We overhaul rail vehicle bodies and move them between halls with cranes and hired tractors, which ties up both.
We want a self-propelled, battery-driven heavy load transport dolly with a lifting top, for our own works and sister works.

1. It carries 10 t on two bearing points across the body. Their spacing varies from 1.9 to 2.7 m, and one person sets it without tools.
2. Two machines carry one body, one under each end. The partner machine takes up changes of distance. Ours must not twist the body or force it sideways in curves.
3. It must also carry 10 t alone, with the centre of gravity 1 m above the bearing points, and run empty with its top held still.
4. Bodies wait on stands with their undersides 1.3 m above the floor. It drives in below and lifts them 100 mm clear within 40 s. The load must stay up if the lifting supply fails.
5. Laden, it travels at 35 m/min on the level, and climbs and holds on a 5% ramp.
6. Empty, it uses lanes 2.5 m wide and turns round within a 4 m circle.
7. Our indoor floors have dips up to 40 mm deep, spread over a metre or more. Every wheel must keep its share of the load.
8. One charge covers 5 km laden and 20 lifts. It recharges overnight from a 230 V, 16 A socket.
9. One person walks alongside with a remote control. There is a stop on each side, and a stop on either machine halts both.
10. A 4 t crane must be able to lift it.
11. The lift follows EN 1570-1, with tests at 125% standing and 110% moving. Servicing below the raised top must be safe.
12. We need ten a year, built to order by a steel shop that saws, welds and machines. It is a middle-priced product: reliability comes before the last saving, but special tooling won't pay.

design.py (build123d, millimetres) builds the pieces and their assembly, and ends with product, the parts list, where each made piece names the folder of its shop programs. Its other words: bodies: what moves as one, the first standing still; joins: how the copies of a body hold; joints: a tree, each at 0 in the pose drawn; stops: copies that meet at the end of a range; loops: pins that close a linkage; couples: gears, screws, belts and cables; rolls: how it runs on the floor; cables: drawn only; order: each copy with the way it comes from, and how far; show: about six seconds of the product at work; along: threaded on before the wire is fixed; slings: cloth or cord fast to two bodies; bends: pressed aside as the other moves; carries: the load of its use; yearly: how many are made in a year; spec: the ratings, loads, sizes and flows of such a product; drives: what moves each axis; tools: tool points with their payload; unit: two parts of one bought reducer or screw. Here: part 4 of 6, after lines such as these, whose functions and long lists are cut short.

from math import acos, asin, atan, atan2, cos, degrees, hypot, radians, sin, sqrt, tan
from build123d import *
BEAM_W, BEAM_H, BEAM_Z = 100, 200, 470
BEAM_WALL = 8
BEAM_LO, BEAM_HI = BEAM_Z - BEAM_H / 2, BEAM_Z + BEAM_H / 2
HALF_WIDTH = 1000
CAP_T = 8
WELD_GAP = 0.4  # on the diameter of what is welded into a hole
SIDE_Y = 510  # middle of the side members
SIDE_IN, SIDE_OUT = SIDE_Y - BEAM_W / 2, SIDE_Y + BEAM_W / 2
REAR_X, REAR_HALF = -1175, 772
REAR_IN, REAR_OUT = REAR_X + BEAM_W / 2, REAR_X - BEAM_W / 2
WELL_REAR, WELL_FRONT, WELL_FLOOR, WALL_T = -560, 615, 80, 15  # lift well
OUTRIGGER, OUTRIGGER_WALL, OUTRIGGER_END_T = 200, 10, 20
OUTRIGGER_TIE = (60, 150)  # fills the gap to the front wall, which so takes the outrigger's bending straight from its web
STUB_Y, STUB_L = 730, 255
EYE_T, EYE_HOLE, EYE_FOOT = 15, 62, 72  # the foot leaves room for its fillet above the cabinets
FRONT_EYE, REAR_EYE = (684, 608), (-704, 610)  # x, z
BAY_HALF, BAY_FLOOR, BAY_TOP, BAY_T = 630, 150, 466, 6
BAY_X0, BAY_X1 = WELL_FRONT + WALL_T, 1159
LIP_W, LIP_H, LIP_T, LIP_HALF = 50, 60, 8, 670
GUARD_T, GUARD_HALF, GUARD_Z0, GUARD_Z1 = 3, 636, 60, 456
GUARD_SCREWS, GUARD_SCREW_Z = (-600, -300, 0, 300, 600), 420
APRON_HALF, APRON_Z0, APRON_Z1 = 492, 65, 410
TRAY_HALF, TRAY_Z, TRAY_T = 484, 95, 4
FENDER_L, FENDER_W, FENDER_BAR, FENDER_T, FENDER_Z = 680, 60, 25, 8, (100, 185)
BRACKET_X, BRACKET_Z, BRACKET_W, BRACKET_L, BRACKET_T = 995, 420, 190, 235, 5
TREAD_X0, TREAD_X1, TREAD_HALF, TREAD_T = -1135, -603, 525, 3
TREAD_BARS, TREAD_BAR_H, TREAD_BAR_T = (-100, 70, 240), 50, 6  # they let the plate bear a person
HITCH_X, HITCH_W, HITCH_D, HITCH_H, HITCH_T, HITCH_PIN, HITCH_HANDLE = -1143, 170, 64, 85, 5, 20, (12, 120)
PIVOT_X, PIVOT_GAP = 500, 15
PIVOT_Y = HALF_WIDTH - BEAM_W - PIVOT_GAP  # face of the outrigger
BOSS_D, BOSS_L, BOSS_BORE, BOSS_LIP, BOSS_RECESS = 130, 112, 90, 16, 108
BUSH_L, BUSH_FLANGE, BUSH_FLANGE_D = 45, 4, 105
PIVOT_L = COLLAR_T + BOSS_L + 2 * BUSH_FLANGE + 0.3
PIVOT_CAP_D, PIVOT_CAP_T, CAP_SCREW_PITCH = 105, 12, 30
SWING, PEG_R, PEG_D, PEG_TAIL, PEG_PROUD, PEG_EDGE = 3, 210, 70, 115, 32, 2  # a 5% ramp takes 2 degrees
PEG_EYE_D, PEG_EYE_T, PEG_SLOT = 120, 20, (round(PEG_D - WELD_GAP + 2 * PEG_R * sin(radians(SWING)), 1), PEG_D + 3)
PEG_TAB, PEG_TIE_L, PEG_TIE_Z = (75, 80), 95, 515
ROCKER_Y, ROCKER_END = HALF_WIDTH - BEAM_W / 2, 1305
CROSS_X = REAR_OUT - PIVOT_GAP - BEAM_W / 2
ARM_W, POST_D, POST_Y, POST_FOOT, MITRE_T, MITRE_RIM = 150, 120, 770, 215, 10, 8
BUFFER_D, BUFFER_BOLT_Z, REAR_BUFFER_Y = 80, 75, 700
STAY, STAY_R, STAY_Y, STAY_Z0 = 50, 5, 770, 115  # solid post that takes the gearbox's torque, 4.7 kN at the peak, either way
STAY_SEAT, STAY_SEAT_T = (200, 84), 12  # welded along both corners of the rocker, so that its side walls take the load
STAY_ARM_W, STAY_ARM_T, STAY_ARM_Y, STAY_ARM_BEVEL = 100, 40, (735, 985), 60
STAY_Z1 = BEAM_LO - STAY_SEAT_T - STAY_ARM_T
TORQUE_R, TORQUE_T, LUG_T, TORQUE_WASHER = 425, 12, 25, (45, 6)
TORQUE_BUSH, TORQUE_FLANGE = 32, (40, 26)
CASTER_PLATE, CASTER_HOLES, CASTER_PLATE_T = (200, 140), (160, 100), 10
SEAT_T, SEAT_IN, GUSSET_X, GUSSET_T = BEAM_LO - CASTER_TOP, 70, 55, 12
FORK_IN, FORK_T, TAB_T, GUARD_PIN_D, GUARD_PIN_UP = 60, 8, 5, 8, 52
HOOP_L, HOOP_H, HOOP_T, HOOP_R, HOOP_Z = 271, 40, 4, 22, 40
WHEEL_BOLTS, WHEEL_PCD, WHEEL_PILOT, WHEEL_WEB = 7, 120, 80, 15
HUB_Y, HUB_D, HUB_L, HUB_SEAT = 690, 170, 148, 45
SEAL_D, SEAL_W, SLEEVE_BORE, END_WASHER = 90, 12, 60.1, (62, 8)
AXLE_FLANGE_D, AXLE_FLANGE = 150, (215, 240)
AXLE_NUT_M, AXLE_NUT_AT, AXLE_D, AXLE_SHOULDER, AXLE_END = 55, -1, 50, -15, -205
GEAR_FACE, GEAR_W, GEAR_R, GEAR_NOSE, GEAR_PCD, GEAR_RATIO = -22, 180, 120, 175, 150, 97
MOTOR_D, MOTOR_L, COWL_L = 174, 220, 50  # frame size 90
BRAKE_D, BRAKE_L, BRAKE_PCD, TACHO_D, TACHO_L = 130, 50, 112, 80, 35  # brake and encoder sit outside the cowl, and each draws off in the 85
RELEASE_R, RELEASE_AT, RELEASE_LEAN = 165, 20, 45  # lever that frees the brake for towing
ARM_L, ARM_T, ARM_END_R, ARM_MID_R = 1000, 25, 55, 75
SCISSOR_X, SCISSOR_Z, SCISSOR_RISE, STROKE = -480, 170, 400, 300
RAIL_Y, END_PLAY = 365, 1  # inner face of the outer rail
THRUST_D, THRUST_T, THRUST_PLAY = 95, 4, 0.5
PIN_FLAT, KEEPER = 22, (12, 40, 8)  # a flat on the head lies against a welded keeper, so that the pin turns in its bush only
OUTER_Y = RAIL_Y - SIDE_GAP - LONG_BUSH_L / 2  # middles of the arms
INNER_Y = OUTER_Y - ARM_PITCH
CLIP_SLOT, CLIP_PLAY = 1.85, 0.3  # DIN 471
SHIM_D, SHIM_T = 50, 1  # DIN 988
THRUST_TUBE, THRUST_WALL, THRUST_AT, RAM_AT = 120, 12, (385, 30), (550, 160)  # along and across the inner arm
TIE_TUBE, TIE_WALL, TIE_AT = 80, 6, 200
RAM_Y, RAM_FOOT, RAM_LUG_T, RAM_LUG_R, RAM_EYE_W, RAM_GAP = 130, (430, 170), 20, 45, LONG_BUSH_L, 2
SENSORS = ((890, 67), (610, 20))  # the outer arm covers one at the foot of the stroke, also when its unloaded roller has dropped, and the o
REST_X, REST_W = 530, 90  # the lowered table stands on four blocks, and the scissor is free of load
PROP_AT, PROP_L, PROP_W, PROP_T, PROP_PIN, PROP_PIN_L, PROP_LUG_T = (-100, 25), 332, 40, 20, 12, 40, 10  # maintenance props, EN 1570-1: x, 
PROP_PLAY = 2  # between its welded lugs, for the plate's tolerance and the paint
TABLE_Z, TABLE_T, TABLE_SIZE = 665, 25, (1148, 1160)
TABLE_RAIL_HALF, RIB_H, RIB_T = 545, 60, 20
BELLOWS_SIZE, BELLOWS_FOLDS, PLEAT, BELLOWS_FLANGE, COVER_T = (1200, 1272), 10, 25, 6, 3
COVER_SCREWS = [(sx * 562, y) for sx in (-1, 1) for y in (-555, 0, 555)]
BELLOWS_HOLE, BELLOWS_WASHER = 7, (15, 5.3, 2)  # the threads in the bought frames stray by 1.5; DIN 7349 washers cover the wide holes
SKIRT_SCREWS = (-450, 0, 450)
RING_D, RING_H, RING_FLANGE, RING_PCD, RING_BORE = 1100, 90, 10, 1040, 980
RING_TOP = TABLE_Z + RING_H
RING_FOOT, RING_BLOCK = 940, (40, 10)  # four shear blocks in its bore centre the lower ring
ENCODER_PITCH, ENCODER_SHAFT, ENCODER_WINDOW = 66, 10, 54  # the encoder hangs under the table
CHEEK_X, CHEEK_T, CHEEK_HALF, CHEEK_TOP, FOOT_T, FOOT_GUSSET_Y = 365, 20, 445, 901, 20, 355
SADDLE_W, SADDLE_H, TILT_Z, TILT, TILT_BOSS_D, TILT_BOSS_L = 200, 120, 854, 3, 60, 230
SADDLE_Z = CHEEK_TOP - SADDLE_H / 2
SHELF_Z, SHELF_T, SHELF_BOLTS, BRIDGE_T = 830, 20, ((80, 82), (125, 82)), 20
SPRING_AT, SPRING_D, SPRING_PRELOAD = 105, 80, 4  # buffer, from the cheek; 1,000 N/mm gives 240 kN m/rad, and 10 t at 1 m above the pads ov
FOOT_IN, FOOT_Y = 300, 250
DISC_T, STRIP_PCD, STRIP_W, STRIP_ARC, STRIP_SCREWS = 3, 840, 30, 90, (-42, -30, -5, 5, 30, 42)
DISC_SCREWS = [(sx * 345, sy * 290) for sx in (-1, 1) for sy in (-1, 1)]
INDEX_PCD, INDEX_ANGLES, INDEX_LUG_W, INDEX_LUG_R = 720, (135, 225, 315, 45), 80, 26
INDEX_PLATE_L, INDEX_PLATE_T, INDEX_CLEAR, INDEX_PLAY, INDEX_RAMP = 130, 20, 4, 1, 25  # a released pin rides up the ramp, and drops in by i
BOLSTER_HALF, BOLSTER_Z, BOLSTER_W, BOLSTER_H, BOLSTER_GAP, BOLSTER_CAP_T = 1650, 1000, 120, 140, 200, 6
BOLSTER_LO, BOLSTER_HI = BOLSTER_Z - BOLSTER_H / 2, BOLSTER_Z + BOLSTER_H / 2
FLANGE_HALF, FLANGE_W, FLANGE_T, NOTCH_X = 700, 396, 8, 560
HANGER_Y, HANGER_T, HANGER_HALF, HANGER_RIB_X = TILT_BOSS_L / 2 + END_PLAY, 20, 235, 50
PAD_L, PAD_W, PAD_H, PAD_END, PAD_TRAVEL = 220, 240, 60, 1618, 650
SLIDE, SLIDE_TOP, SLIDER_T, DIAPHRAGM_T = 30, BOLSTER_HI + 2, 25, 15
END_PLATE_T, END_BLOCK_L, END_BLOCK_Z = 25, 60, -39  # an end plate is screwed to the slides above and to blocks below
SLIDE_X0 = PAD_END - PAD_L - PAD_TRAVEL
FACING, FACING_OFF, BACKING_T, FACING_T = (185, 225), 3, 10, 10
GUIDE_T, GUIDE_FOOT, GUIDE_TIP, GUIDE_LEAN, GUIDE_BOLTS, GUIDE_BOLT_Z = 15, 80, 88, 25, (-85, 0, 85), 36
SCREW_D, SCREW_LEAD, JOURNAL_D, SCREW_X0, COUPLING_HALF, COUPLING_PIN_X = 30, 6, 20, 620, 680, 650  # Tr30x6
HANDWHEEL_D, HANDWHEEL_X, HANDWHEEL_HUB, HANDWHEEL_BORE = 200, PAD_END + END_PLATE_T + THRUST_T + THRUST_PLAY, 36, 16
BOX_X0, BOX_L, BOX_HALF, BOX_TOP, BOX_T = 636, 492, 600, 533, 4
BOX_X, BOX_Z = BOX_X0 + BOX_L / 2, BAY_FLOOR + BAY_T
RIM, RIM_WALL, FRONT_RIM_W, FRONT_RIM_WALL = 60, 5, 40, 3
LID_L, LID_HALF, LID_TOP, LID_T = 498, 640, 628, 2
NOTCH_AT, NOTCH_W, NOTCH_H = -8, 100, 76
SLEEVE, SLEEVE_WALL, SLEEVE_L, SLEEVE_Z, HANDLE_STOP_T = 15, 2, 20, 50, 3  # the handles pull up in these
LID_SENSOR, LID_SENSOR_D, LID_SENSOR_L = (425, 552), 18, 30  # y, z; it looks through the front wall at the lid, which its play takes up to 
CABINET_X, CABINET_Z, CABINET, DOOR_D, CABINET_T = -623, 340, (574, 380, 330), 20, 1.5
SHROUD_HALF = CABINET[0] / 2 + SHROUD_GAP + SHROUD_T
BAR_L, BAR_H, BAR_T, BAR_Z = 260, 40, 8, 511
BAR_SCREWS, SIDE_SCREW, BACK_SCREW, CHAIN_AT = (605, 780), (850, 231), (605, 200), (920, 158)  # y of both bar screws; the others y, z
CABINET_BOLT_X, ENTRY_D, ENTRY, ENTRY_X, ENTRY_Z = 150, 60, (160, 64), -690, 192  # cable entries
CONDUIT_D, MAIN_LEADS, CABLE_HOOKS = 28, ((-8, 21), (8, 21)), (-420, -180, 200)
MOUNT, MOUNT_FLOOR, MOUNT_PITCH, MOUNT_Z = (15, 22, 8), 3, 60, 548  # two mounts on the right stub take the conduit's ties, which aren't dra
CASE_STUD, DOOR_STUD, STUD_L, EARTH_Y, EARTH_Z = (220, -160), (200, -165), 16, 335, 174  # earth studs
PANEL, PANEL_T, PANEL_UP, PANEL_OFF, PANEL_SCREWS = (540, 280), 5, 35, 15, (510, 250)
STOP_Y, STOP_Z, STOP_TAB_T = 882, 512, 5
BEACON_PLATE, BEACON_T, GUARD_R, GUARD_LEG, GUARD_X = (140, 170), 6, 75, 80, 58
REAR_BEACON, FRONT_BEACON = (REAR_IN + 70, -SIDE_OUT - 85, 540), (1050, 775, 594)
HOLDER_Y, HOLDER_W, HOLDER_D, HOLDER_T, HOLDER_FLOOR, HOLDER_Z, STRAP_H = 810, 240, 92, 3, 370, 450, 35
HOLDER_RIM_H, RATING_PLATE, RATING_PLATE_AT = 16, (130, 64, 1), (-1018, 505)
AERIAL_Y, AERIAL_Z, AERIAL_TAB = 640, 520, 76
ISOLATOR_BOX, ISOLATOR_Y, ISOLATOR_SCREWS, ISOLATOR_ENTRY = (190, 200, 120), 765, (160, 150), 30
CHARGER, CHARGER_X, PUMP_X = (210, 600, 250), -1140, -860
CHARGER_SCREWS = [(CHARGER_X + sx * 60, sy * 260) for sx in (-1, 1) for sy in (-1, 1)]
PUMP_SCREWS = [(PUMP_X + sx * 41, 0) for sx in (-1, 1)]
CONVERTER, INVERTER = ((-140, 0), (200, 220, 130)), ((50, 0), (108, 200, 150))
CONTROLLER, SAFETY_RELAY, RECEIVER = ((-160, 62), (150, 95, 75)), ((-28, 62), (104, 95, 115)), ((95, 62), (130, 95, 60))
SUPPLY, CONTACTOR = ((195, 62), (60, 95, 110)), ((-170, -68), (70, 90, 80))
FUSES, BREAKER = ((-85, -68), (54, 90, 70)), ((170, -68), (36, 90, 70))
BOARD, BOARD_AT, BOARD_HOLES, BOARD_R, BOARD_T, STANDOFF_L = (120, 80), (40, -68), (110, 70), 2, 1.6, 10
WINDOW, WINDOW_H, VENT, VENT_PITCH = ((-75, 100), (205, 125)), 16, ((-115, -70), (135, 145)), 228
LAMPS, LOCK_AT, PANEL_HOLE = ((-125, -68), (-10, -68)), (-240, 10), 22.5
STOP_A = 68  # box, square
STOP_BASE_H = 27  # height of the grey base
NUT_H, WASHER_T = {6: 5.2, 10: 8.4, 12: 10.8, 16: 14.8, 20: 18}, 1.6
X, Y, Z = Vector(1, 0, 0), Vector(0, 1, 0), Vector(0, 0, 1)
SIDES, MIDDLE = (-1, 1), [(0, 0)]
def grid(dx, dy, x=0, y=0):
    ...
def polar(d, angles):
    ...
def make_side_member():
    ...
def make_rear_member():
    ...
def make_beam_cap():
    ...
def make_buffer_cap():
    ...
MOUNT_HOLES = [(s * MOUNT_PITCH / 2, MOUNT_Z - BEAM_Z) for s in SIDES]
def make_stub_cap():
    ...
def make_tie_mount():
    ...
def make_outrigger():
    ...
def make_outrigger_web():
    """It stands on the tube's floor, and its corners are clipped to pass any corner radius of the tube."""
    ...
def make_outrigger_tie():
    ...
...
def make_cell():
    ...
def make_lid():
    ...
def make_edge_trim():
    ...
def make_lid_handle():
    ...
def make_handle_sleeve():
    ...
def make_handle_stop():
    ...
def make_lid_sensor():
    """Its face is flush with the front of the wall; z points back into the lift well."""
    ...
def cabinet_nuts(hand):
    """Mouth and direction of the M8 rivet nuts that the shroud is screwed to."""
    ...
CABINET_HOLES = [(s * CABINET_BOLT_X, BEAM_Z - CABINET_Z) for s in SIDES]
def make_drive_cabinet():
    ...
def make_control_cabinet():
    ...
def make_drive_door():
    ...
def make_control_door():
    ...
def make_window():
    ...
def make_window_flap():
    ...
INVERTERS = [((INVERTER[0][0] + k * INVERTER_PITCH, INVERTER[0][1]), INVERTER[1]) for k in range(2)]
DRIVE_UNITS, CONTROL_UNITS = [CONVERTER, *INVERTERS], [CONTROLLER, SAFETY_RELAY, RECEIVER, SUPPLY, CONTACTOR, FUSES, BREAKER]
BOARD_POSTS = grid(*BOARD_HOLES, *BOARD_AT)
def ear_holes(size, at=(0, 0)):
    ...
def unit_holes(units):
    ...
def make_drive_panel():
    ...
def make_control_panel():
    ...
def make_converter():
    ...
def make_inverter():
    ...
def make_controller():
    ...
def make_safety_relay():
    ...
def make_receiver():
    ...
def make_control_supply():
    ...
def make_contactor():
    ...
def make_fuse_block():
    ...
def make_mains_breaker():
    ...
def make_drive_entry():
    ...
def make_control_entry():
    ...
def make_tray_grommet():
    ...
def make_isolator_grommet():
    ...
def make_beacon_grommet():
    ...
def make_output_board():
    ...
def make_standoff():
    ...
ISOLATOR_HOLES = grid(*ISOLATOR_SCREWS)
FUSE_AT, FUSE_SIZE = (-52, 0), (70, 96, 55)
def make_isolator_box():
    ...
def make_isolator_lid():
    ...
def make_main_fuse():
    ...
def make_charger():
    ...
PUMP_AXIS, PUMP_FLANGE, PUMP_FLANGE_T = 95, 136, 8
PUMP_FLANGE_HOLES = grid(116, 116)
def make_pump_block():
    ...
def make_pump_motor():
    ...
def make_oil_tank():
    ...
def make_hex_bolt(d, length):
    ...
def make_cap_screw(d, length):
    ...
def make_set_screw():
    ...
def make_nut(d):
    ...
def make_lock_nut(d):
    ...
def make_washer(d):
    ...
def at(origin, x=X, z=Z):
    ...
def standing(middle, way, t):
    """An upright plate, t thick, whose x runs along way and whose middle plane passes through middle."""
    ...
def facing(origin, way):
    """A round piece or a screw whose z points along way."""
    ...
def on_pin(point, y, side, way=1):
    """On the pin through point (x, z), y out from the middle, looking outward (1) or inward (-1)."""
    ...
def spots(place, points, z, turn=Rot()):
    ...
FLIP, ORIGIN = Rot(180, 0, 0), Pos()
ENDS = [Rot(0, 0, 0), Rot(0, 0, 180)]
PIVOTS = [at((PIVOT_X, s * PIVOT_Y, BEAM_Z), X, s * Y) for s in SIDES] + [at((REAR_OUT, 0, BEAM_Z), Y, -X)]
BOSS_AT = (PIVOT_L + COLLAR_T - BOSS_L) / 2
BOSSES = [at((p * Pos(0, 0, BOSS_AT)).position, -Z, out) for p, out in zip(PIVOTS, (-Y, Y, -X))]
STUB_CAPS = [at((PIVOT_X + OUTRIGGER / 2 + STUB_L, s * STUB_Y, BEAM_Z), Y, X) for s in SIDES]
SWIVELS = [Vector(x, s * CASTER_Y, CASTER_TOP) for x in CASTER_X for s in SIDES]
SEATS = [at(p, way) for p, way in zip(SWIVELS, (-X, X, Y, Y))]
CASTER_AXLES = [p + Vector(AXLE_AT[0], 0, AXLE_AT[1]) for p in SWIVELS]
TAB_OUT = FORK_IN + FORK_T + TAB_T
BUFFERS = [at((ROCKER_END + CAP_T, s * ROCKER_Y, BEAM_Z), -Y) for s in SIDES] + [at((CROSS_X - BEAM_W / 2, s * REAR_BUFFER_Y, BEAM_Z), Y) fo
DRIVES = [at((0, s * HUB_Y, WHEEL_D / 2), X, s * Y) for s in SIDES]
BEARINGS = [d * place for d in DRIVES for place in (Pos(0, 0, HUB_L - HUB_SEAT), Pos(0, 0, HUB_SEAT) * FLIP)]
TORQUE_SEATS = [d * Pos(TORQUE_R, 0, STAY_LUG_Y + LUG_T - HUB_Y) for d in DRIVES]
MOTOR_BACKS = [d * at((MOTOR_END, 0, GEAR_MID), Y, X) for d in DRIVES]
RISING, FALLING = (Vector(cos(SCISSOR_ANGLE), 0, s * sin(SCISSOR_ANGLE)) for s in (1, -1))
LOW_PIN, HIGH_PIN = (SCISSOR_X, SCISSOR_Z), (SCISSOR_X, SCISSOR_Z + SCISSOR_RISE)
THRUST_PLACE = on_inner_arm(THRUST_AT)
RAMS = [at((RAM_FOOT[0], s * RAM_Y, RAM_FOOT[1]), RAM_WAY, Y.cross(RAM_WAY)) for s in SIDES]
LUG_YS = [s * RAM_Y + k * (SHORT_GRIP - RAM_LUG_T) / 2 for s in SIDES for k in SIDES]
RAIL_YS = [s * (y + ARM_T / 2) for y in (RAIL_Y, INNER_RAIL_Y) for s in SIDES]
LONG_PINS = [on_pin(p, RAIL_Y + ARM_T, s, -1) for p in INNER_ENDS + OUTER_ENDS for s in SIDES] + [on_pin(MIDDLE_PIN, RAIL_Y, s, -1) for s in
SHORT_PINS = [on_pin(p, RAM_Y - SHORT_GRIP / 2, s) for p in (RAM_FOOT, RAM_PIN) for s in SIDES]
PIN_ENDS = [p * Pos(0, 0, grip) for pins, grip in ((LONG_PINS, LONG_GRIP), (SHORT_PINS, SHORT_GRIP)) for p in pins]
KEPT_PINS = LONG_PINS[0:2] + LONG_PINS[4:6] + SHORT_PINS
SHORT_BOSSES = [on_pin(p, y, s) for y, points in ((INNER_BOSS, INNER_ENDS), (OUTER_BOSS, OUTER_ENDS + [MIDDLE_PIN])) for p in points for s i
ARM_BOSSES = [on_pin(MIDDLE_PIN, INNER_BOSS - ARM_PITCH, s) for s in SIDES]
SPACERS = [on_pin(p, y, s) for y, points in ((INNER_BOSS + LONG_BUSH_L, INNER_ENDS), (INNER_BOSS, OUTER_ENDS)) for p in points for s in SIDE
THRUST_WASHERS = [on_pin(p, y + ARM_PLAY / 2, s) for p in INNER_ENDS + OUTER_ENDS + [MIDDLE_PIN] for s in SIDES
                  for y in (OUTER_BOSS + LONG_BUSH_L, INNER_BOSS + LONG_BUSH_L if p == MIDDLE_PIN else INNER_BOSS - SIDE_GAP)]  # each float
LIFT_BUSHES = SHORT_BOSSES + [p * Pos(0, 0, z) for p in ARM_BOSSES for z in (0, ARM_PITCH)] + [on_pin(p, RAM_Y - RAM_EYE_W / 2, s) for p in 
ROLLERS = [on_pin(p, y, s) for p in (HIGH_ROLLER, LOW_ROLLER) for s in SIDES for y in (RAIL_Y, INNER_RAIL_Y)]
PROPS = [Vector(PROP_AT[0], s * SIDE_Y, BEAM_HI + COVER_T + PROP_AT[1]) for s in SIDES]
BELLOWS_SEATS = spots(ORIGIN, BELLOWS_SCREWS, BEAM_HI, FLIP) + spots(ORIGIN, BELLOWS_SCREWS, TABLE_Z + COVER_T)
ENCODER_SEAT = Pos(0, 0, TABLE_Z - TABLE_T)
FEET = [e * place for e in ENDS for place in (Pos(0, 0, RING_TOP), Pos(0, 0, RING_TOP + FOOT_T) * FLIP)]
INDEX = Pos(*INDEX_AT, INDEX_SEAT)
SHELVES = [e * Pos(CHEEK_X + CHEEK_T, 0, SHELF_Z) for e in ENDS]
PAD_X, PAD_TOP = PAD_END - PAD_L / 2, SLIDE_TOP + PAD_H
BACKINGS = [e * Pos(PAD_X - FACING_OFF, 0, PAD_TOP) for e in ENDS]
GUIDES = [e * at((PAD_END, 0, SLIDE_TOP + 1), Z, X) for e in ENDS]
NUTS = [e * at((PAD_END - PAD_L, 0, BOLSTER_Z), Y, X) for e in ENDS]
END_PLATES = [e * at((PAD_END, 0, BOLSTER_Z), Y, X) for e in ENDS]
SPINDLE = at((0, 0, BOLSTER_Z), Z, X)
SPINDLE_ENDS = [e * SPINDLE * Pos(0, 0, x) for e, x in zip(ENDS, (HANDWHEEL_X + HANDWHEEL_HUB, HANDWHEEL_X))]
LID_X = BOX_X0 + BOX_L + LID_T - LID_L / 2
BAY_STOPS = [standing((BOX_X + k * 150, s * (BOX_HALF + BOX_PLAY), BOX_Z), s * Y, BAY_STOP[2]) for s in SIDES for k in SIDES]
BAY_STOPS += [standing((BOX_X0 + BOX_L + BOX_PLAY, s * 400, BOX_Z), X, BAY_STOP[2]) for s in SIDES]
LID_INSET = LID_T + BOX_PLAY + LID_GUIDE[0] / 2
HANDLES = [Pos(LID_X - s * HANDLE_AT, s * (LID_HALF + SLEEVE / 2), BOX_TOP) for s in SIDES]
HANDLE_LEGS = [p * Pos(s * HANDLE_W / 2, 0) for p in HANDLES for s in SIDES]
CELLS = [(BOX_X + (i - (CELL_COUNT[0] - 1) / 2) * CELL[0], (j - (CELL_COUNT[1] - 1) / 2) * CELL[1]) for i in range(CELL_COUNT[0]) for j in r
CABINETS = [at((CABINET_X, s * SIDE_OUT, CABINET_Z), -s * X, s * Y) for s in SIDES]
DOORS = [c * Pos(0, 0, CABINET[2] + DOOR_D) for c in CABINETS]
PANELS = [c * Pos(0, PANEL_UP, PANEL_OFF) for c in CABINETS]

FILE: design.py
ROUND_DEVICES = [DOORS[0] * Pos(*LOCK_AT), *spots(DOORS[1], [LOCK_AT, *LAMPS], 0)]

SHROUD_FRONT, SHROUD_REAR = CABINET_X + SHROUD_HALF, CABINET_X - SHROUD_HALF
SHROUD_NUTS = [[c * facing(mouth, -way) for mouth, way in cabinet_nuts(-s)] for c, s in zip(CABINETS, SIDES)]
STOPS = [at((SHROUD_FRONT + STOP_A / 2 + 1, s * STOP_Y, STOP_Z), -s * X, s * Y) for s in SIDES]
STOP_GLANDS = [p * at((0, -STOP_A / 2, STOP_BASE_H / 2), X, -Y) for p in STOPS]
CHAIN_BOLTS = [facing((SHROUD_REAR, s * CHAIN_AT[0], CHAIN_AT[1]), -X) for s in SIDES]
BEACONS = [Pos(REAR_BEACON), Pos(FRONT_BEACON)]
BEACON_LAMPS = [b * Pos(0, 0, BEACON_T) * turn for b, turn in zip(BEACONS, reversed(ENDS))]
ISOLATOR = Pos(BRACKET_X, -ISOLATOR_Y, BRACKET_Z)
AERIAL = Pos(SHROUD_REAR - AERIAL_TAB / 2, AERIAL_Y, AERIAL_Z)
HOLDER = Pos(SHROUD_REAR - HOLDER_D / 2 + 1, HOLDER_Y, HOLDER_FLOOR + HOLDER_T)
HITCH_PIN_X = HITCH_X - HITCH_D / 2
FLOOR_Z = TRAY_Z + TRAY_T
PUMP_FACES = [at((PUMP_X, s * 45, FLOOR_Z + PUMP_AXIS), X, s * Y) for s in SIDES]


def each(piece, places):
    return [place * piece for place in places]


if __name__ == "__main__":
    assembly = Compound(children=[
        *each(make_side_member(), [Pos(0, s * SIDE_Y, BEAM_Z) for s in SIDES]),  # Side member
        at((REAR_X, 0, BEAM_Z), Y) * make_rear_member(),  # Rear member-1
        *each(make_beam_cap(), [standing((x, s * (half + CAP_T / 2), BEAM_Z), X, CAP_T) for x, half in ((REAR_X, REAR_HALF), (CROSS_X, HALF_WIDTH)) for s in SIDES]),  # Beam cap
        STUB_CAPS[1] * make_beam_cap(),  # Beam cap-5
        STUB_CAPS[0] * make_stub_cap(),  # Stub cap-1
        *each(make_tie_mount(), spots(STUB_CAPS[0], MOUNT_HOLES, CAP_T)),  # Tie mount
        *each(make_cap_screw(5, 10), spots(STUB_CAPS[0], MOUNT_HOLES, CAP_T + MOUNT_FLOOR)),  # Mount screw
        *each(make_outrigger(), [at((PIVOT_X, s * SIDE_OUT, BEAM_Z), s * Y) for s in SIDES]),  # Outrigger
        *each(make_outrigger_tie(), [at((WELL_FRONT, s * (BAY_HALF - OUTRIGGER_TIE[0] / 2), BEAM_Z), Y, -X) for s in SIDES]),  # Outrigger tie
        *each(make_outrigger_web(), [standing((PIVOT_X, s * (PIVOT_Y - BEAM_W + WALL_T / 2), BEAM_Z), X, WALL_T) for s in SIDES]),  # Outrigger web
        *each(make_outrigger_end(), [standing((PIVOT_X, s * (PIVOT_Y - OUTRIGGER_END_T / 2), BEAM_Z), X, OUTRIGGER_END_T) for s in SIDES]),  # Outrigger end
        *each(make_stub(), [at((PIVOT_X + OUTRIGGER / 2, s * STUB_Y, BEAM_Z), X, -s * Z) for s in SIDES]),  # Stub
        *each(make_peg_tie(), [Pos(PIVOT_X + PEG_R - PEG_TIE_L / 2, s * (STUB_Y + (BEAM_W + PEG_TIE_W) / 2), PEG_TIE_Z) for s in SIDES]),  # Peg tie
        *each(make_stub_tie(), [at((745, s * (BAY_HALF + STUB_Y - BEAM_W / 2) / 2, 400), Y) for s in SIDES]),  # Stub tie
        *each(make_lifting_eye(), [standing((x, s * (y + EYE_T / 2), z), X, EYE_T) for (x, z), y in ((FRONT_EYE, STUB_Y + BEAM_W / 2), (REAR_EYE, SIDE_OUT)) for s in SIDES]),  # Lifting eye
        at((WELL_FRONT, 0, WELL_FLOOR), Y, X) * make_front_wall(),  # Front wall-1
        facing((WELL_FRONT, *LID_SENSOR), -X) * make_lid_sensor(),  # Lid sensor-1
        at((WELL_REAR - WALL_T, 0, WELL_FLOOR), Y, X) * make_rear_wall(),  # Rear wall-1
        *each(make_base_rail(), [standing((SCISSOR_X, y, SCISSOR_Z), X, ARM_T) for y in RAIL_YS]),  # Base rail
        at((WELL_FRONT - THRUST_TUBE / 2, 0, WELL_FLOOR + THRUST_TUBE / 2), Y) * make_base_tube(),  # Base tube-1
        *each(make_base_lug(), [standing((RAM_FOOT[0], y, RAM_FOOT[1]), X, RAM_LUG_T) for y in LUG_YS]),  # Base lug
        at(((BAY_X0 + BAY_X1) / 2, 0, BAY_FLOOR), Y) * make_battery_bay(),  # Battery bay-1
        *each(make_bay_stop(), BAY_STOPS),  # Bay stop
        *each(make_rear_stop(), [at((BAY_X0, s * 400, BOX_Z), Y, X) for s in SIDES]),  # Rear stop
        at((BAY_X1, 0, BAY_TOP), -Y, X) * make_bay_lip(),  # Bay lip-1
        *each(make_bracket(), [at((BRACKET_X, s * BAY_HALF, BRACKET_Z), -s * Y, -Z) for s in SIDES]),  # Bracket
        at((TRAY_X, 0, TRAY_Z), -Y) * make_rear_tray(),  # Rear tray-1
        at((REAR_OUT - GUARD_T, 0, APRON_Z0), Y, X) * make_apron(),  # Apron-1
        *each(make_fender(), [at((REAR_OUT - GUARD_T, 0, z), Y) for z in FENDER_Z]),  # Fender
        *each(make_cable_hook(), [standing((x, s * SIDE_IN, BEAM_LO), -s * Y, CAP_T) for s in SIDES for x in CABLE_HOOKS]),  # Cable hook
        *each(make_tray_grommet(), [at((ENTRY_X, s * TRAY_HALF, ENTRY_Z), X, -s * Y) for s in SIDES]),  # Tray grommet
        *each(make_hex_bolt(8, 12), [facing((WELL_REAR - WALL_T, s * EARTH_Y, EARTH_Z), -X) for s in SIDES]),  # Earth screw
        *each(make_cabinet_bar(), [standing((SHROUD_FRONT + BAR_T / 2, s * SIDE_OUT, BAR_Z), s * Y, BAR_T) for s in SIDES]),  # Cabinet bar
        at((HITCH_X, 0, BEAM_HI + HITCH_H / 2), -Y, -X) * make_hitch(),  # Hitch-1
        Pos(HITCH_PIN_X, 0, BEAM_HI + HITCH_H) * make_hitch_top(),  # Hitch top-1
        Pos(HITCH_PIN_X, 0, BEAM_HI + (HITCH_H - CAP_T) / 2) * make_hitch_shelf(),  # Hitch shelf-1
        Pos(HITCH_PIN_X, 0, BEAM_HI + 2) * make_hitch_pin(),  # Hitch pin-1
        facing((HITCH_PIN_X - HITCH_HANDLE[1] / 2, 0, BEAM_HI + HITCH_COLLAR + 20 + HITCH_HANDLE[0] / 2), X) * make_hitch_handle(),  # Hitch handle-1
        at((BAY_X1 + LIP_T + GUARD_T, 0, GUARD_Z0), -Y, -X) * make_front_guard(),  # Front guard-1
        *each(make_hex_bolt(8, 12), [facing((BAY_X1 + LIP_T + GUARD_T, y, GUARD_SCREW_Z), X) for y in GUARD_SCREWS]),  # Guard screw
        Pos(TREAD_X, 0, BEAM_HI) * make_tread_plate(),  # Tread plate-1
        at((REAR_IN, 0, BEAM_HI), Y, -Z) * make_tread_ledge(),  # Tread ledge-1
        *each(make_tread_bar(), [standing((TREAD_X + x, 0, BEAM_HI), Y, TREAD_BAR_T) for x in TREAD_BARS]),  # Tread bar
        *each(make_hex_bolt(6, 12), spots(Pos(TREAD_X, 0, BEAM_HI), TREAD_HOLES, TREAD_T)),  # Tread screw
        at((RATING_PLATE_AT[0], SIDE_OUT, RATING_PLATE_AT[1]), -X, Y) * make_rating_plate(),  # Rating plate-1

        *each(make_pivot_pin(), PIVOTS),  # Pivot pin
        *each(make_pivot_boss(), BOSSES),  # Pivot boss
        *each(make_grease_nipple(), [p * facing(NIPPLE_SEAT, X) for p in BOSSES]),  # Grease nipple
        *each(make_pivot_bush(), [p * place for p in PIVOTS for place in (Pos(0, 0, BOSS_AT - BUSH_FLANGE), Pos(0, 0, BOSS_AT + BOSS_L + BUSH_FLANGE) * FLIP)]),  # Pivot bush
        *each(make_stop_peg(), [p * Pos(PEG_R, 0, -PEG_TAIL) for p in PIVOTS]),  # Stop peg
        *each(make_peg_eye(), [p * Pos(PEG_R, 0, PIVOT_GAP + (BEAM_WALL - PEG_EYE_T) / 2) for p in PIVOTS]),  # Peg eye
        *each(make_rocker_cap(), [p * Pos(0, 0, PIVOT_L) for p in PIVOTS[:2]]),  # Rocker cap
        *each(make_cap_screw(10, 25), [q for p in PIVOTS[:2] for q in spots(p, CAP_HOLES, PIVOT_L + PIVOT_CAP_T - CAP_SINK)]),  # Rocker cap screw
        PIVOTS[2] * Pos(0, 0, PIVOT_L) * make_cross_beam_cap(),  # Cross beam cap-1
        *each(make_hex_bolt(10, 35), spots(PIVOTS[2], CAP_HOLES, PIVOT_L + PIVOT_CAP_T)),  # Cross beam cap bolt

        Pos(PIVOT_X, -ROCKER_Y, BEAM_Z) * make_right_tube(),  # Right tube-1
        Pos(PIVOT_X, ROCKER_Y, BEAM_Z) * make_left_tube(),  # Left tube-1
        at((0, -ROCKER_Y, BEAM_Z), -Y) * make_right_arm(),  # Right arm-1
        at((0, ROCKER_Y, BEAM_Z), Y) * make_left_arm(),  # Left arm-1
        *each(make_mitre_plate(), [standing((0, s * ROCKER_Y, BEAM_Z), Vector(ARM_W, -s * BEAM_W, 0).normalized(), MITRE_T) for s in SIDES]),  # Mitre plate
        *each(make_knee_plate(), [at((0, s * POST_Y, BEAM_Z), X, (0, s * BEAM_H, POST_D)) * Pos(0, 0, -MITRE_T / 2) for s in SIDES]),  # Knee plate
        *each(make_rocker_post(), [at((0, s * POST_Y, BEAM_Z), Z, s * Y) for s in SIDES]),  # Rocker post
        *each(make_hub(), DRIVES),  # Hub
        *each(make_buffer_cap(), [at((ROCKER_END, s * ROCKER_Y, BEAM_Z), Y, X) for s in SIDES]),  # Buffer cap
        *each(make_stay_seat(), [Pos(PIVOT_X, s * ROCKER_Y, BEAM_LO - STAY_SEAT_T) for s in SIDES]),  # Stay seat
        *each(make_stay_arm(), [at((PIVOT_X, s * ROCKER_Y, STAY_Z1 + STAY_ARM_T / 2), s * Y) for s in SIDES]),  # Stay arm
        *each(make_stay_post(), [Pos(PIVOT_X, s * STAY_Y, STAY_Z0) for s in SIDES]),  # Stay post
        *each(make_stay_lug(), [d * Pos(TORQUE_R, 0, STAY_LUG_Y - HUB_Y) for d in DRIVES]),  # Stay lug
        at((CROSS_X, 0, BEAM_Z), Y) * make_cross_beam(),  # Cross beam-1
        *each(make_caster_seat(), SEATS),  # Caster seat
        *each(make_caster_gusset(), [c * standing((s * GUSSET_X, 0, SEAT_T), -Y, GUSSET_T) for c in SEATS for s in SIDES]),  # Caster gusset
        *each(make_buffer(), BUFFERS),  # Corner buffer
        *each(make_cap_screw(8, 25), [b * facing((0, 14, s * BUFFER_BOLT_Z), Y) for b in BUFFERS for s in SIDES]),  # Buffer screw

        *each(make_caster_top(), SEATS),  # Caster top
        *each(make_caster_fork(), [Pos(p) for p in SWIVELS]),  # Caster fork
        *each(make_caster_wheel(), [facing(p, Y) for p in CASTER_AXLES]),  # Caster wheel
        *each(make_caster_tread(), [facing(p, Y) for p in CASTER_AXLES]),  # Caster tread
        *each(make_foot_guard(), [Pos(p.X, p.Y, HOOP_Z) for p in CASTER_AXLES]),  # Foot guard
        *each(make_guard_tab(), [standing(p + s * Y * (TAB_OUT - TAB_T / 2), X, TAB_T) for p in CASTER_AXLES for s in SIDES]),  # Guard tab
        *each(make_hex_bolt(20, 180), [facing(p - Y * TAB_OUT, -Y) for p in CASTER_AXLES]),  # Caster axle bolt
        *each(make_lock_nut(20), [facing(p + Y * TAB_OUT, Y) for p in CASTER_AXLES]),  # Caster axle nut
        *each(make_guard_pin(), [facing(p + s * Y * TAB_OUT + Z * GUARD_PIN_UP, -s * Y) for p in CASTER_AXLES for s in SIDES]),  # Guard pin
        *each(make_hex_bolt(12, 22), [q for c in SEATS for q in spots(c, BLIND_HOLES, -CASTER_PLATE_T, FLIP)]),  # Caster screw
        *each(make_hex_bolt(12, 45), [q for c in SEATS for q in spots(c, THROUGH_HOLES, SEAT_T)]),  # Caster bolt
        *each(make_lock_nut(12), [q for c in SEATS for q in spots(c, THROUGH_HOLES, -CASTER_PLATE_T, FLIP)]),  # Caster nut

        *each(make_axle(), DRIVES),  # Axle
        *each(make_taper_outer_ring(), BEARINGS),  # Bearing cup
        *each(make_taper_inner_ring(), BEARINGS),  # Bearing cone
        *each(make_shaft_seal(), [d * place for d in DRIVES for place in (Pos(0, 0, HUB_L) * FLIP, ORIGIN)]),  # Shaft seal
        *each(make_seal_sleeve(), [d * Pos(0, 0, AXLE_NUT_AT) for d in DRIVES]),  # Seal sleeve
        *each(make_axle_nut(), [d * Pos(0, 0, AXLE_NUT_AT) * FLIP for d in DRIVES]),  # Axle nut
        *each(make_axle_key(), DRIVES),  # Axle key
        *each(make_wheel_centre(), DRIVES),  # Wheel centre
        *each(make_wheel_tread(), [d * Pos(0, 0, WHEEL_AT) for d in DRIVES]),  # Wheel tread
        *each(make_hex_bolt(16, 40), [q for d in DRIVES for q in spots(d, WHEEL_HOLES, AXLE_FLANGE[1] + WHEEL_WEB)]),  # Wheel bolt
        *each(make_gear_case(), DRIVES),  # Gear case
        *each(make_gear_output(), DRIVES),  # Gear output
        *each(make_motor_stator(), DRIVES),  # Motor stator
        *each(make_motor_rotor(), DRIVES),  # Motor rotor
        *each(make_motor_brake(), [m * Pos(0, 0, COWL_L) * Rot(0, 0, s * RELEASE_LEAN) for m, s in zip(MOTOR_BACKS, SIDES)]),  # Motor brake
        *each(make_motor_encoder(), [m * Pos(0, 0, COWL_L + BRAKE_L) for m in MOTOR_BACKS]),  # Motor encoder
        *each(make_motor_cowl(), MOTOR_BACKS),  # Motor cowl
        *each(make_end_washer(), [d * Pos(0, 0, AXLE_END) * FLIP for d in DRIVES] + [on_pin((0, TILT_Z), TILT_GRIP / 2 + END_PLAY, -1)]),  # End washer
        *each(make_hex_bolt(16, 40), [d * Pos(0, 0, AXLE_END - END_WASHER[1]) * FLIP for d in DRIVES] + [on_pin((0, TILT_Z), TILT_GRIP / 2 + END_PLAY + END_WASHER[1], -1)]),  # End bolt
        *each(make_torque_arm(), [d * Pos(0, 0, GEAR_FACE) for d in DRIVES]),  # Torque arm
        *each(make_hex_bolt(12, 25), [q for d in DRIVES for q in spots(d, GEAR_HOLES, GEAR_FACE + TORQUE_T)]),  # Torque arm bolt
        *each(make_torque_pin(), [d * Pos(TORQUE_R, 0, GEAR_FACE + TORQUE_T) for d in DRIVES]),  # Torque pin
        *each(make_torque_bush(), TORQUE_SEATS),  # Torque bush
        *each(make_torque_washer(), [p * Pos(0, 0, TORQUE_FLANGE[1]) for p in TORQUE_SEATS]),  # Torque washer
        *each(make_hex_bolt(10, 25), [p * Pos(0, 0, TORQUE_FLANGE[1] + TORQUE_WASHER[1]) for p in TORQUE_SEATS]),  # Torque screw

        *each(make_inner_arm(), [standing((LOW_PIN[0], s * INNER_Y, LOW_PIN[1]), RISING, ARM_T) for s in SIDES]),  # Inner arm
        *each(make_outer_arm(), [standing((HIGH_PIN[0], s * OUTER_Y, HIGH_PIN[1]), FALLING, ARM_T) for s in SIDES]),  # Outer arm
        *each(make_arm_boss(), ARM_BOSSES),  # Arm boss
        *each(make_short_boss(), SHORT_BOSSES),  # Short boss
        at((THRUST_PLACE[0], 0, THRUST_PLACE[1]), Y, RISING.cross(Y)) * make_thrust_tube(),  # Thrust tube-1
        at(Vector(HIGH_PIN[0], 0, HIGH_PIN[1]) + FALLING * TIE_AT, Y, FALLING.cross(Y)) * make_tie_tube(),  # Tie tube-1
        *each(make_cylinder_lug(), [standing((LOW_PIN[0], y, LOW_PIN[1]), RISING, RAM_LUG_T) for y in LUG_YS]),  # Cylinder lug
        *each(make_long_bush(), LIFT_BUSHES + [on_pin((0, TILT_Z), TILT_BOSS_L / 2, s, -1) for s in SIDES]),  # Long bush
        *each(make_short_bush(), ROLLERS),  # Short bush
        *each(make_roller(), ROLLERS),  # Roller
        *each(make_pin_spacer(), SPACERS),  # Pin spacer
        *each(make_thrust_washer(), THRUST_WASHERS),  # Thrust washer
        *each(make_pin_keeper(), [p * Pos(PIN_FLAT + THRUST_PLAY + KEEPER[0] / 2, 0, -KEEPER[2]) for p in KEPT_PINS]),  # Pin keeper
        *each(make_long_pin(), LONG_PINS),  # Long pin
        *each(make_short_pin(), SHORT_PINS),  # Short pin
        *each(make_shim(), PIN_ENDS),  # Pin shim
        *each(make_clip_ring(), [p * Pos(0, 0, SHIM_T + CLIP_PLAY + 0.05) for p in PIN_ENDS]),  # Circlip
        *each(make_ram_barrel(), RAMS),  # Cylinder barrel
        *each(make_ram_rod(), RAMS),  # Cylinder rod
        *each(make_lift_sensor(), [on_pin((SCISSOR_X + u, SCISSOR_Z + v), RAIL_Y, -1) for u, v in SENSORS]),  # Lift sensor
        Pos(0, 0, TABLE_Z - TABLE_T) * make_table(),  # Table-1
        *each(make_table_rail(), [standing((HIGH_PIN[0], y, HIGH_PIN[1]), X, ARM_T) for y in RAIL_YS]),  # Table rail
        *each(make_rest_block(), [standing((x, y, TABLE_Z - TABLE_T - REST_H / 2), Y, ARM_T) for x, y in grid(2 * REST_X, 2 * SIDE_Y)]),  # Rest block
        *each(make_ring_block(), spots(ORIGIN, polar(RING_FOOT - RING_BLOCK[0] - WELD_GAP, range(45, 360, 90)), TABLE_Z)),  # Ring block
        *each(make_index_plate(), [Rot(0, 0, a) * standing((INDEX_PCD / 2, 0, TABLE_Z), Y, INDEX_PLATE_T) for a in INDEX_ANGLES]),  # Index plate
        *each(make_table_rib(), [standing((s * (TABLE_RAIL_HALF + RIB_T / 2), 0, TABLE_Z - TABLE_T - RIB_H / 2), Y, RIB_T) for s in SIDES]),  # Table rib
        Pos(0, 0, TABLE_Z) * make_table_cover(),  # Table cover-1
        *each(make_cap_screw(6, 16), spots(ORIGIN, COVER_SCREWS, TABLE_Z + COVER_T)),  # Cover screw
        Pos(0, 0, BEAM_HI) * make_bellows_base(),  # Bellows base-1
        *each(make_prop_lug(), [standing(p + Y * k * (PROP_T + PROP_PLAY + PROP_LUG_T) / 2, X, PROP_LUG_T) for p in PROPS for k in SIDES]),  # Prop lug
        *each(make_service_prop(), [standing(p, X, PROP_T) for p in PROPS]),  # Service prop
        *each(make_prop_pin(), [facing(p - Y * PROP_PIN_L / 2, Y) for p in PROPS]),  # Prop pin
        *each(make_hex_bolt(6, 12), [Pos(x, s * SIDE_Y, BEAM_HI + COVER_T) for x in SKIRT_SCREWS for s in SIDES]),  # Base screw
        Pos(0, 0, BEAM_HI + COVER_T) * make_bellows(),  # Bellows-1
        *each(make_bellows_frame(), [Pos(0, 0, z) for z in (BEAM_HI + COVER_T, TABLE_Z - BELLOWS_FLANGE)]),  # Bellows frame
        *each(make_bellows_washer(), BELLOWS_SEATS),  # Bellows washer
        *each(make_cap_screw(5, 10), [p * Pos(0, 0, BELLOWS_WASHER[2]) for p in BELLOWS_SEATS]),  # Bellows screw
        Pos(PUMP_X, 0, FLOOR_Z) * make_pump_block(),  # Pump block-1

        PUMP_FACES[1] * make_pump_motor(),  # Pump motor-1
        PUMP_FACES[0] * make_oil_tank(),  # Oil tank-1
        *each(make_cap_screw(6, 20), [q for p in PUMP_FACES for q in spots(p, PUMP_FLANGE_HOLES, PUMP_FLANGE_T)]),  # Flange screw
        *each(make_hex_bolt(10, 20), spots(ORIGIN, PUMP_SCREWS, TRAY_Z, FLIP)),  # Pump bolt

        Pos(0, 0, TABLE_Z) * make_lower_ring(),  # Lower ring-1
        Pos(0, 0, TABLE_Z) * make_upper_ring(),  # Upper ring-1
        *each(make_ring_nipple(), [Rot(0, 0, 22.5 + 45 * k) * facing((504, 0, TABLE_Z + 48), X) for k in range(8)]),  # Ring nipple
        *each(make_hex_bolt(16, 35), spots(ORIGIN, LOWER_HOLES, TABLE_Z + RING_FLANGE)),  # Lower ring bolt
        *each(make_hex_bolt(16, 55), spots(ORIGIN, UPPER_HOLES, RING_TOP + FOOT_T)),  # Upper ring bolt
        *each(make_nut(16), spots(ORIGIN, UPPER_HOLES, RING_TOP - RING_FLANGE, FLIP)),  # Ring nut
        ENCODER_SEAT * make_slew_encoder(),  # Slew encoder-1
        ENCODER_SEAT * make_encoder_shaft(),  # Encoder shaft-1
        ENCODER_SEAT * Pos(0, 0, ENCODER_TIP - COUPLING_GRIP) * make_encoder_coupling(),  # Encoder coupling-1
        ENCODER_SEAT * Pos(0, 0, SPINDLE_FOOT) * make_encoder_spindle(),  # Encoder spindle-1
        *each(make_cap_screw(5, 16), spots(ENCODER_SEAT, ENCODER_HOLES, -6, FLIP)),  # Encoder screw
        *each(make_cheek(), [e * at((CHEEK_X, 0, RING_TOP), Y, X) for e in ENDS]),  # Cheek
        *each(make_foot(), FEET),  # Foot
        *each(make_cheek_flange(), [e * Pos((FOOT_IN + CHEEK_X) / 2, 0, RING_TOP) for e in ENDS]),  # Cheek flange
        *each(make_foot_gusset(), [e * standing((x, s * (FOOT_GUSSET_Y + GUSSET_T / 2), RING_TOP + FOOT_T), way, GUSSET_T) for e in ENDS for s in (1, -1) for x, way in ((CHEEK_X + CHEEK_T, X), (CHEEK_X, -X))]),  # Foot gusset
        Pos(0, 0, SADDLE_Z) * make_saddle(),  # Saddle-1
        on_pin((0, TILT_Z), -TILT_BOSS_L / 2, 1) * make_tilt_boss(),  # Tilt boss-1
        *each(make_shelf(), [p * place for p in SHELVES for place in (ORIGIN, Pos(0, 0, SHELF_T) * FLIP)]),  # Shelf
        *each(make_shelf_gusset(), [p * standing((0, s * 135, 0), X, GUSSET_T) for p in SHELVES for s in (1, -1)]),  # Shelf gusset
        *each(make_bridge(), [p * Pos(0, 0, -BRIDGE_T) for p in SHELVES]),  # Bridge
        *each(make_hex_bolt(10, 55), [q for p in SHELVES for q in spots(p, BRIDGE_HOLES, -BRIDGE_T, FLIP)]),  # Bridge bolt
        *each(make_lock_nut(10), [q for p in SHELVES for q in spots(p, BRIDGE_HOLES, SHELF_T)]),  # Bridge nut
        *each(make_tilt_buffer(), [p * Pos(SPRING_AT, 0, 0) for p in SHELVES]),  # Tilt buffer
        Pos(0, 0, RING_TOP - DISC_T) * make_ring_disc(),  # Ring disc-1
        *each(make_disc_strip(), [e * Pos(0, 0, RING_TOP - DISC_T - CAP_T) for e in ENDS]),  # Disc strip
        *each(make_cap_screw(5, 10), spots(ORIGIN, STRIP_HOLES, RING_TOP)),  # Strip screw
        *each(make_cap_screw(6, 16), spots(ORIGIN, DISC_SCREWS, RING_TOP - DISC_T, FLIP)),  # Disc screw
        INDEX * Pos(0, 0, -FOOT_T) * make_index_lug(),  # Index lug-1
        INDEX * make_index_body(),  # Index body-1
        INDEX * make_index_plunger(),  # Index plunger-1
        Pos(0, 0, RING_TOP - DISC_HUB_UNDER) * make_disc_hub(),  # Disc hub-1
        facing((0, 0.01 - 10 - ENCODER_SHAFT / 2, RING_TOP - DISC_HUB_UNDER + SET_SCREW_Z), -Y) * make_set_screw(),  # Set screw-1

        on_pin((0, TILT_Z), TILT_GRIP / 2, 1, -1) * make_tilt_pin(),  # Tilt pin-1
        *each(make_bolster_tube(), [Pos(0, s * (BOLSTER_GAP + BOLSTER_W) / 2, BOLSTER_Z) for s in SIDES]),  # Bolster tube
        *each(make_bolster_cap(), [standing((e * (BOLSTER_HALF - BOLSTER_CAP_T / 2), s * (BOLSTER_GAP + BOLSTER_W) / 2, BOLSTER_Z), Y, BOLSTER_CAP_T) for e in (1, -1) for s in SIDES]),  # Bolster cap
        Pos(0, 0, BOLSTER_HI) * make_top_flange(),  # Top flange-1
        Pos(0, 0, BOLSTER_LO - FLANGE_T) * make_bottom_flange(),  # Bottom flange-1
        *each(make_diaphragm(), [e * at((x, 0, BOLSTER_Z), Y, X) for x in (SLIDE_X0 - DIAPHRAGM_T, CHEEK_X + CHEEK_T + SPRING_AT - DIAPHRAGM_T / 2) for e in ENDS]),  # Diaphragm
        *each(make_hanger(), [standing((0, s * (HANGER_Y + HANGER_T / 2), TILT_Z), X, HANGER_T) for s in SIDES]),  # Hanger
        *each(make_hanger_rib(), [standing((k * HANGER_RIB_X, s * (HANGER_Y + HANGER_T), BOLSTER_LO - FLANGE_T), s * Y, MITRE_T) for s in SIDES for k in SIDES]),  # Hanger rib
        *each(make_slide(), [Rot(0, 0, turn) * Pos(PAD_END, s * way * SLIDE_Y, SLIDE_Z) for turn, way in ((0, 1), (180, -1)) for s in SIDES]),  # Slide
        *each(make_end_block(), [Rot(0, 0, turn) * Pos(PAD_END, s * way * SLIDE_Y, BOLSTER_Z + END_BLOCK_Z) for turn, way in ((0, 1), (180, -1)) for s in SIDES]),  # End block
        *each(make_scale(), [Pos(e * (SLIDE_X0 + PAD_TRAVEL / 2) - SCALE_L / 2, BOLSTER_GAP / 2 + 2 * BEAM_WALL + 2, BOLSTER_HI) for e in (1, -1)]),  # Scale
        *each(make_end_plate(), END_PLATES),  # End plate
        *each(make_screw_bush(), END_PLATES),  # Screw bush
        *each(make_cap_screw(12, 45), [q for p in END_PLATES for q in spots(p, END_PLATE_HOLES, END_PLATE_T)]),  # End plate screw
        *each(make_pad(), [e * Pos(PAD_X, 0, SLIDE_TOP) for e in ENDS]),  # Pad
        *each(make_slider(), [e * standing((PAD_X + k * (PAD_L - SLIDER_T) / 2, 0, BOLSTER_Z), Y, SLIDER_T) for e in ENDS for k in SIDES]),  # Slider
        *each(make_backing(), BACKINGS),  # Backing
        *each(make_washer(8), [q for p in BACKINGS for q in spots(p, BACKING_HOLES, -PAD_H, FLIP)]),  # Backing washer
        *each(make_cap_screw(8, 70), [q for p in BACKINGS for q in spots(p, BACKING_HOLES, -PAD_H - WASHER_T, FLIP)]),  # Backing screw
        *each(make_facing(), [p * Pos(0, 0, BACKING_T) for p in BACKINGS]),  # Facing
        *each(make_guide(), GUIDES),  # Guide
        *each(make_hex_bolt(10, 35), [q for p in GUIDES for q in spots(p, GUIDE_HOLES, GUIDE_T)]),  # Guide bolt
        SPINDLE * make_right_screw(),  # Right lead screw-1
        at((0, 0, BOLSTER_Z), Z, -X) * make_left_screw(),  # Left lead screw-1
        NUTS[0] * make_lead_nut(),  # Right lead nut-1
        NUTS[1] * make_lead_nut(),  # Left lead nut-1
        *each(make_cap_screw(6, 20), [q for p in NUTS for q in spots(p, NUT_HOLES, -10, FLIP)]),  # Nut screw
        Pos(0, 0, BOLSTER_Z) * make_coupling_tube(),  # Coupling tube-1
        *each(make_coupling_pin(), [Pos(e * COUPLING_PIN_X, 0, BOLSTER_Z - SCREW_D / 2) for e in (1, -1)]),  # Coupling pin
        SPINDLE * make_handwheel_key(),  # Handwheel key-1
        SPINDLE * Pos(0, 0, HANDWHEEL_X) * make_handwheel(),  # Handwheel-1
        *each(make_screw_washer(), [e * SPINDLE * Pos(0, 0, HANDWHEEL_X - THRUST_T) for e in ENDS]),  # Screw washer
        *each(make_handwheel_washer(), SPINDLE_ENDS),  # Handwheel washer
        *each(make_cap_screw(6, 16), [p * Pos(0, 0, 2) for p in SPINDLE_ENDS]),  # Handwheel screw

        Pos(BOX_X, 0, BOX_Z) * make_battery_box(),  # Battery box-1
        *each(make_box_end(), [standing((BOX_X, s * (BOX_HALF - BOX_T / 2), BOX_Z), X, BOX_T) for s in SIDES]),  # Box end
        *each(make_side_rim(), [at((BOX_X, s * BOX_HALF, BOX_TOP - RIM / 2), X, s * Y) for s in SIDES]),  # Side rim
        at((BOX_X0 + BOX_L + FRONT_RIM_W / 2, 0, BOX_TOP - RIM / 2), Y) * make_front_rim(),  # Front rim-1
        *each(make_rim_cap(), [standing((BOX_X0 + BOX_L + FRONT_RIM_W / 2, s * (FRONT_RIM_HALF + COVER_T / 2), BOX_TOP - RIM / 2), X, COVER_T) for s in SIDES]),  # Rim cap
        *each(make_lid_guide(), [Pos(LID_X + k * (LID_L / 2 - LID_INSET), s * (LID_HALF - LID_INSET), BOX_TOP) for s in SIDES for k in SIDES]),  # Lid guide
        *each(make_cell(), spots(ORIGIN, CELLS, BOX_Z + BOX_T)),  # Cell
        at((LID_X, 0, LID_TOP), X, -Z) * make_lid(),  # Lid-1
        standing((LID_X + NOTCH_AT, LID_T / 2 - LID_HALF, BOX_TOP), X, 0) * make_edge_trim(),  # Edge trim-1
        *each(make_lid_handle(), [p * Pos(0, 0, HANDLE_STOP_T) for p in HANDLES]),  # Lid handle
        *each(make_handle_stop(), HANDLE_LEGS),  # Handle stop
        *each(make_handle_sleeve(), [p * at((0, 0, SLEEVE_Z), Z, Y) for p in HANDLE_LEGS]),  # Handle sleeve
        ISOLATOR * make_isolator_box(),  # Isolator box-1
        ISOLATOR * Pos(0, 0, ISOLATOR_BOX[2] - DOOR_D) * make_isolator_lid(),  # Isolator lid-1
        *each(make_cap_screw(6, 16), spots(ISOLATOR, ISOLATOR_HOLES, -BRACKET_T, FLIP)),  # Isolator screw
        ISOLATOR * Pos(*FUSE_AT, 10) * make_main_fuse(),  # Main fuse-1
        ISOLATOR * Pos(ISOLATOR_ENTRY, 0, -BRACKET_T) * make_isolator_grommet(),  # Isolator grommet-1
        Pos(BRACKET_X - ISOLATOR_ENTRY, ISOLATOR_Y, BRACKET_Z - BRACKET_T) * make_beacon_grommet(),  # Beacon grommet-1
        Pos(CHARGER_X, 0, FLOOR_Z) * make_charger(),  # Charger-1
        *each(make_hex_bolt(8, 16), spots(ORIGIN, CHARGER_SCREWS, TRAY_Z, FLIP)),  # Charger bolt

        CABINETS[0] * make_drive_cabinet(),  # Drive cabinet-1
        CABINETS[1] * make_control_cabinet(),  # Control cabinet-1
        *each(make_hex_bolt(8, 12), [q for c in CABINETS for q in spots(c, CABINET_HOLES, CABINET_T)]),  # Cabinet bolt
        at((ENTRY_X, -SIDE_OUT, ENTRY_Z), X, -Y) * make_drive_entry(),  # Drive entry-1
        at((ENTRY_X, SIDE_OUT, ENTRY_Z), -X, Y) * make_control_entry(),  # Control entry-1
        PANELS[0] * make_drive_panel(),  # Drive panel-1
        PANELS[1] * make_control_panel(),  # Control panel-1
        *each(make_cap_screw(6, 12), [q for p in PANELS for q in spots(p, grid(*PANEL_SCREWS), PANEL_T)]),  # Panel screw
        PANELS[0] * Pos(*CONVERTER[0], PANEL_T) * make_converter(),  # Step-up converter-1
        *each(make_inverter(), spots(PANELS[0], [place for place, _ in INVERTERS], PANEL_T)),  # Inverter
        PANELS[1] * Pos(*CONTROLLER[0], PANEL_T) * make_controller(),  # Controller-1
        PANELS[1] * Pos(*SAFETY_RELAY[0], PANEL_T) * make_safety_relay(),  # Safety relay-1
        PANELS[1] * Pos(*RECEIVER[0], PANEL_T) * make_receiver(),  # Receiver-1
        PANELS[1] * Pos(*SUPPLY[0], PANEL_T) * make_control_supply(),  # Control supply-1
        PANELS[1] * Pos(*CONTACTOR[0], PANEL_T) * make_contactor(),  # Contactor-1
        PANELS[1] * Pos(*FUSES[0], PANEL_T) * make_fuse_block(),  # Fuse block-1
        PANELS[1] * Pos(*BREAKER[0], PANEL_T) * make_mains_breaker(),  # Mains breaker-1
        *each(make_cap_screw(5, 8), [q for p, units in zip(PANELS, (DRIVE_UNITS, CONTROL_UNITS)) for q in spots(p, unit_holes(units), PANEL_T + 3)]),  # Unit screw
        *each(make_cap_screw(5, 8), spots(ISOLATOR, ear_holes(FUSE_SIZE, FUSE_AT), 13)),  # Unit screw
        *each(make_standoff(), spots(PANELS[1], BOARD_POSTS, PANEL_T)),  # Standoff
        PANELS[1] * Pos(*BOARD_AT, PANEL_T + STANDOFF_L) * make_output_board(),  # Output board-1
        *each(make_cap_screw(3, 6), spots(PANELS[1], BOARD_POSTS, PANEL_T + STANDOFF_L + BOARD_T)),  # Board screw
        DOORS[0] * make_drive_door(),  # Drive door-1
        DOORS[1] * make_control_door(),  # Control door-1
        DOORS[0] * Pos(*WINDOW[0]) * make_window(),  # Window-1
        DOORS[0] * Pos(*WINDOW[0], WINDOW_H) * make_window_flap(),  # Window flap-1
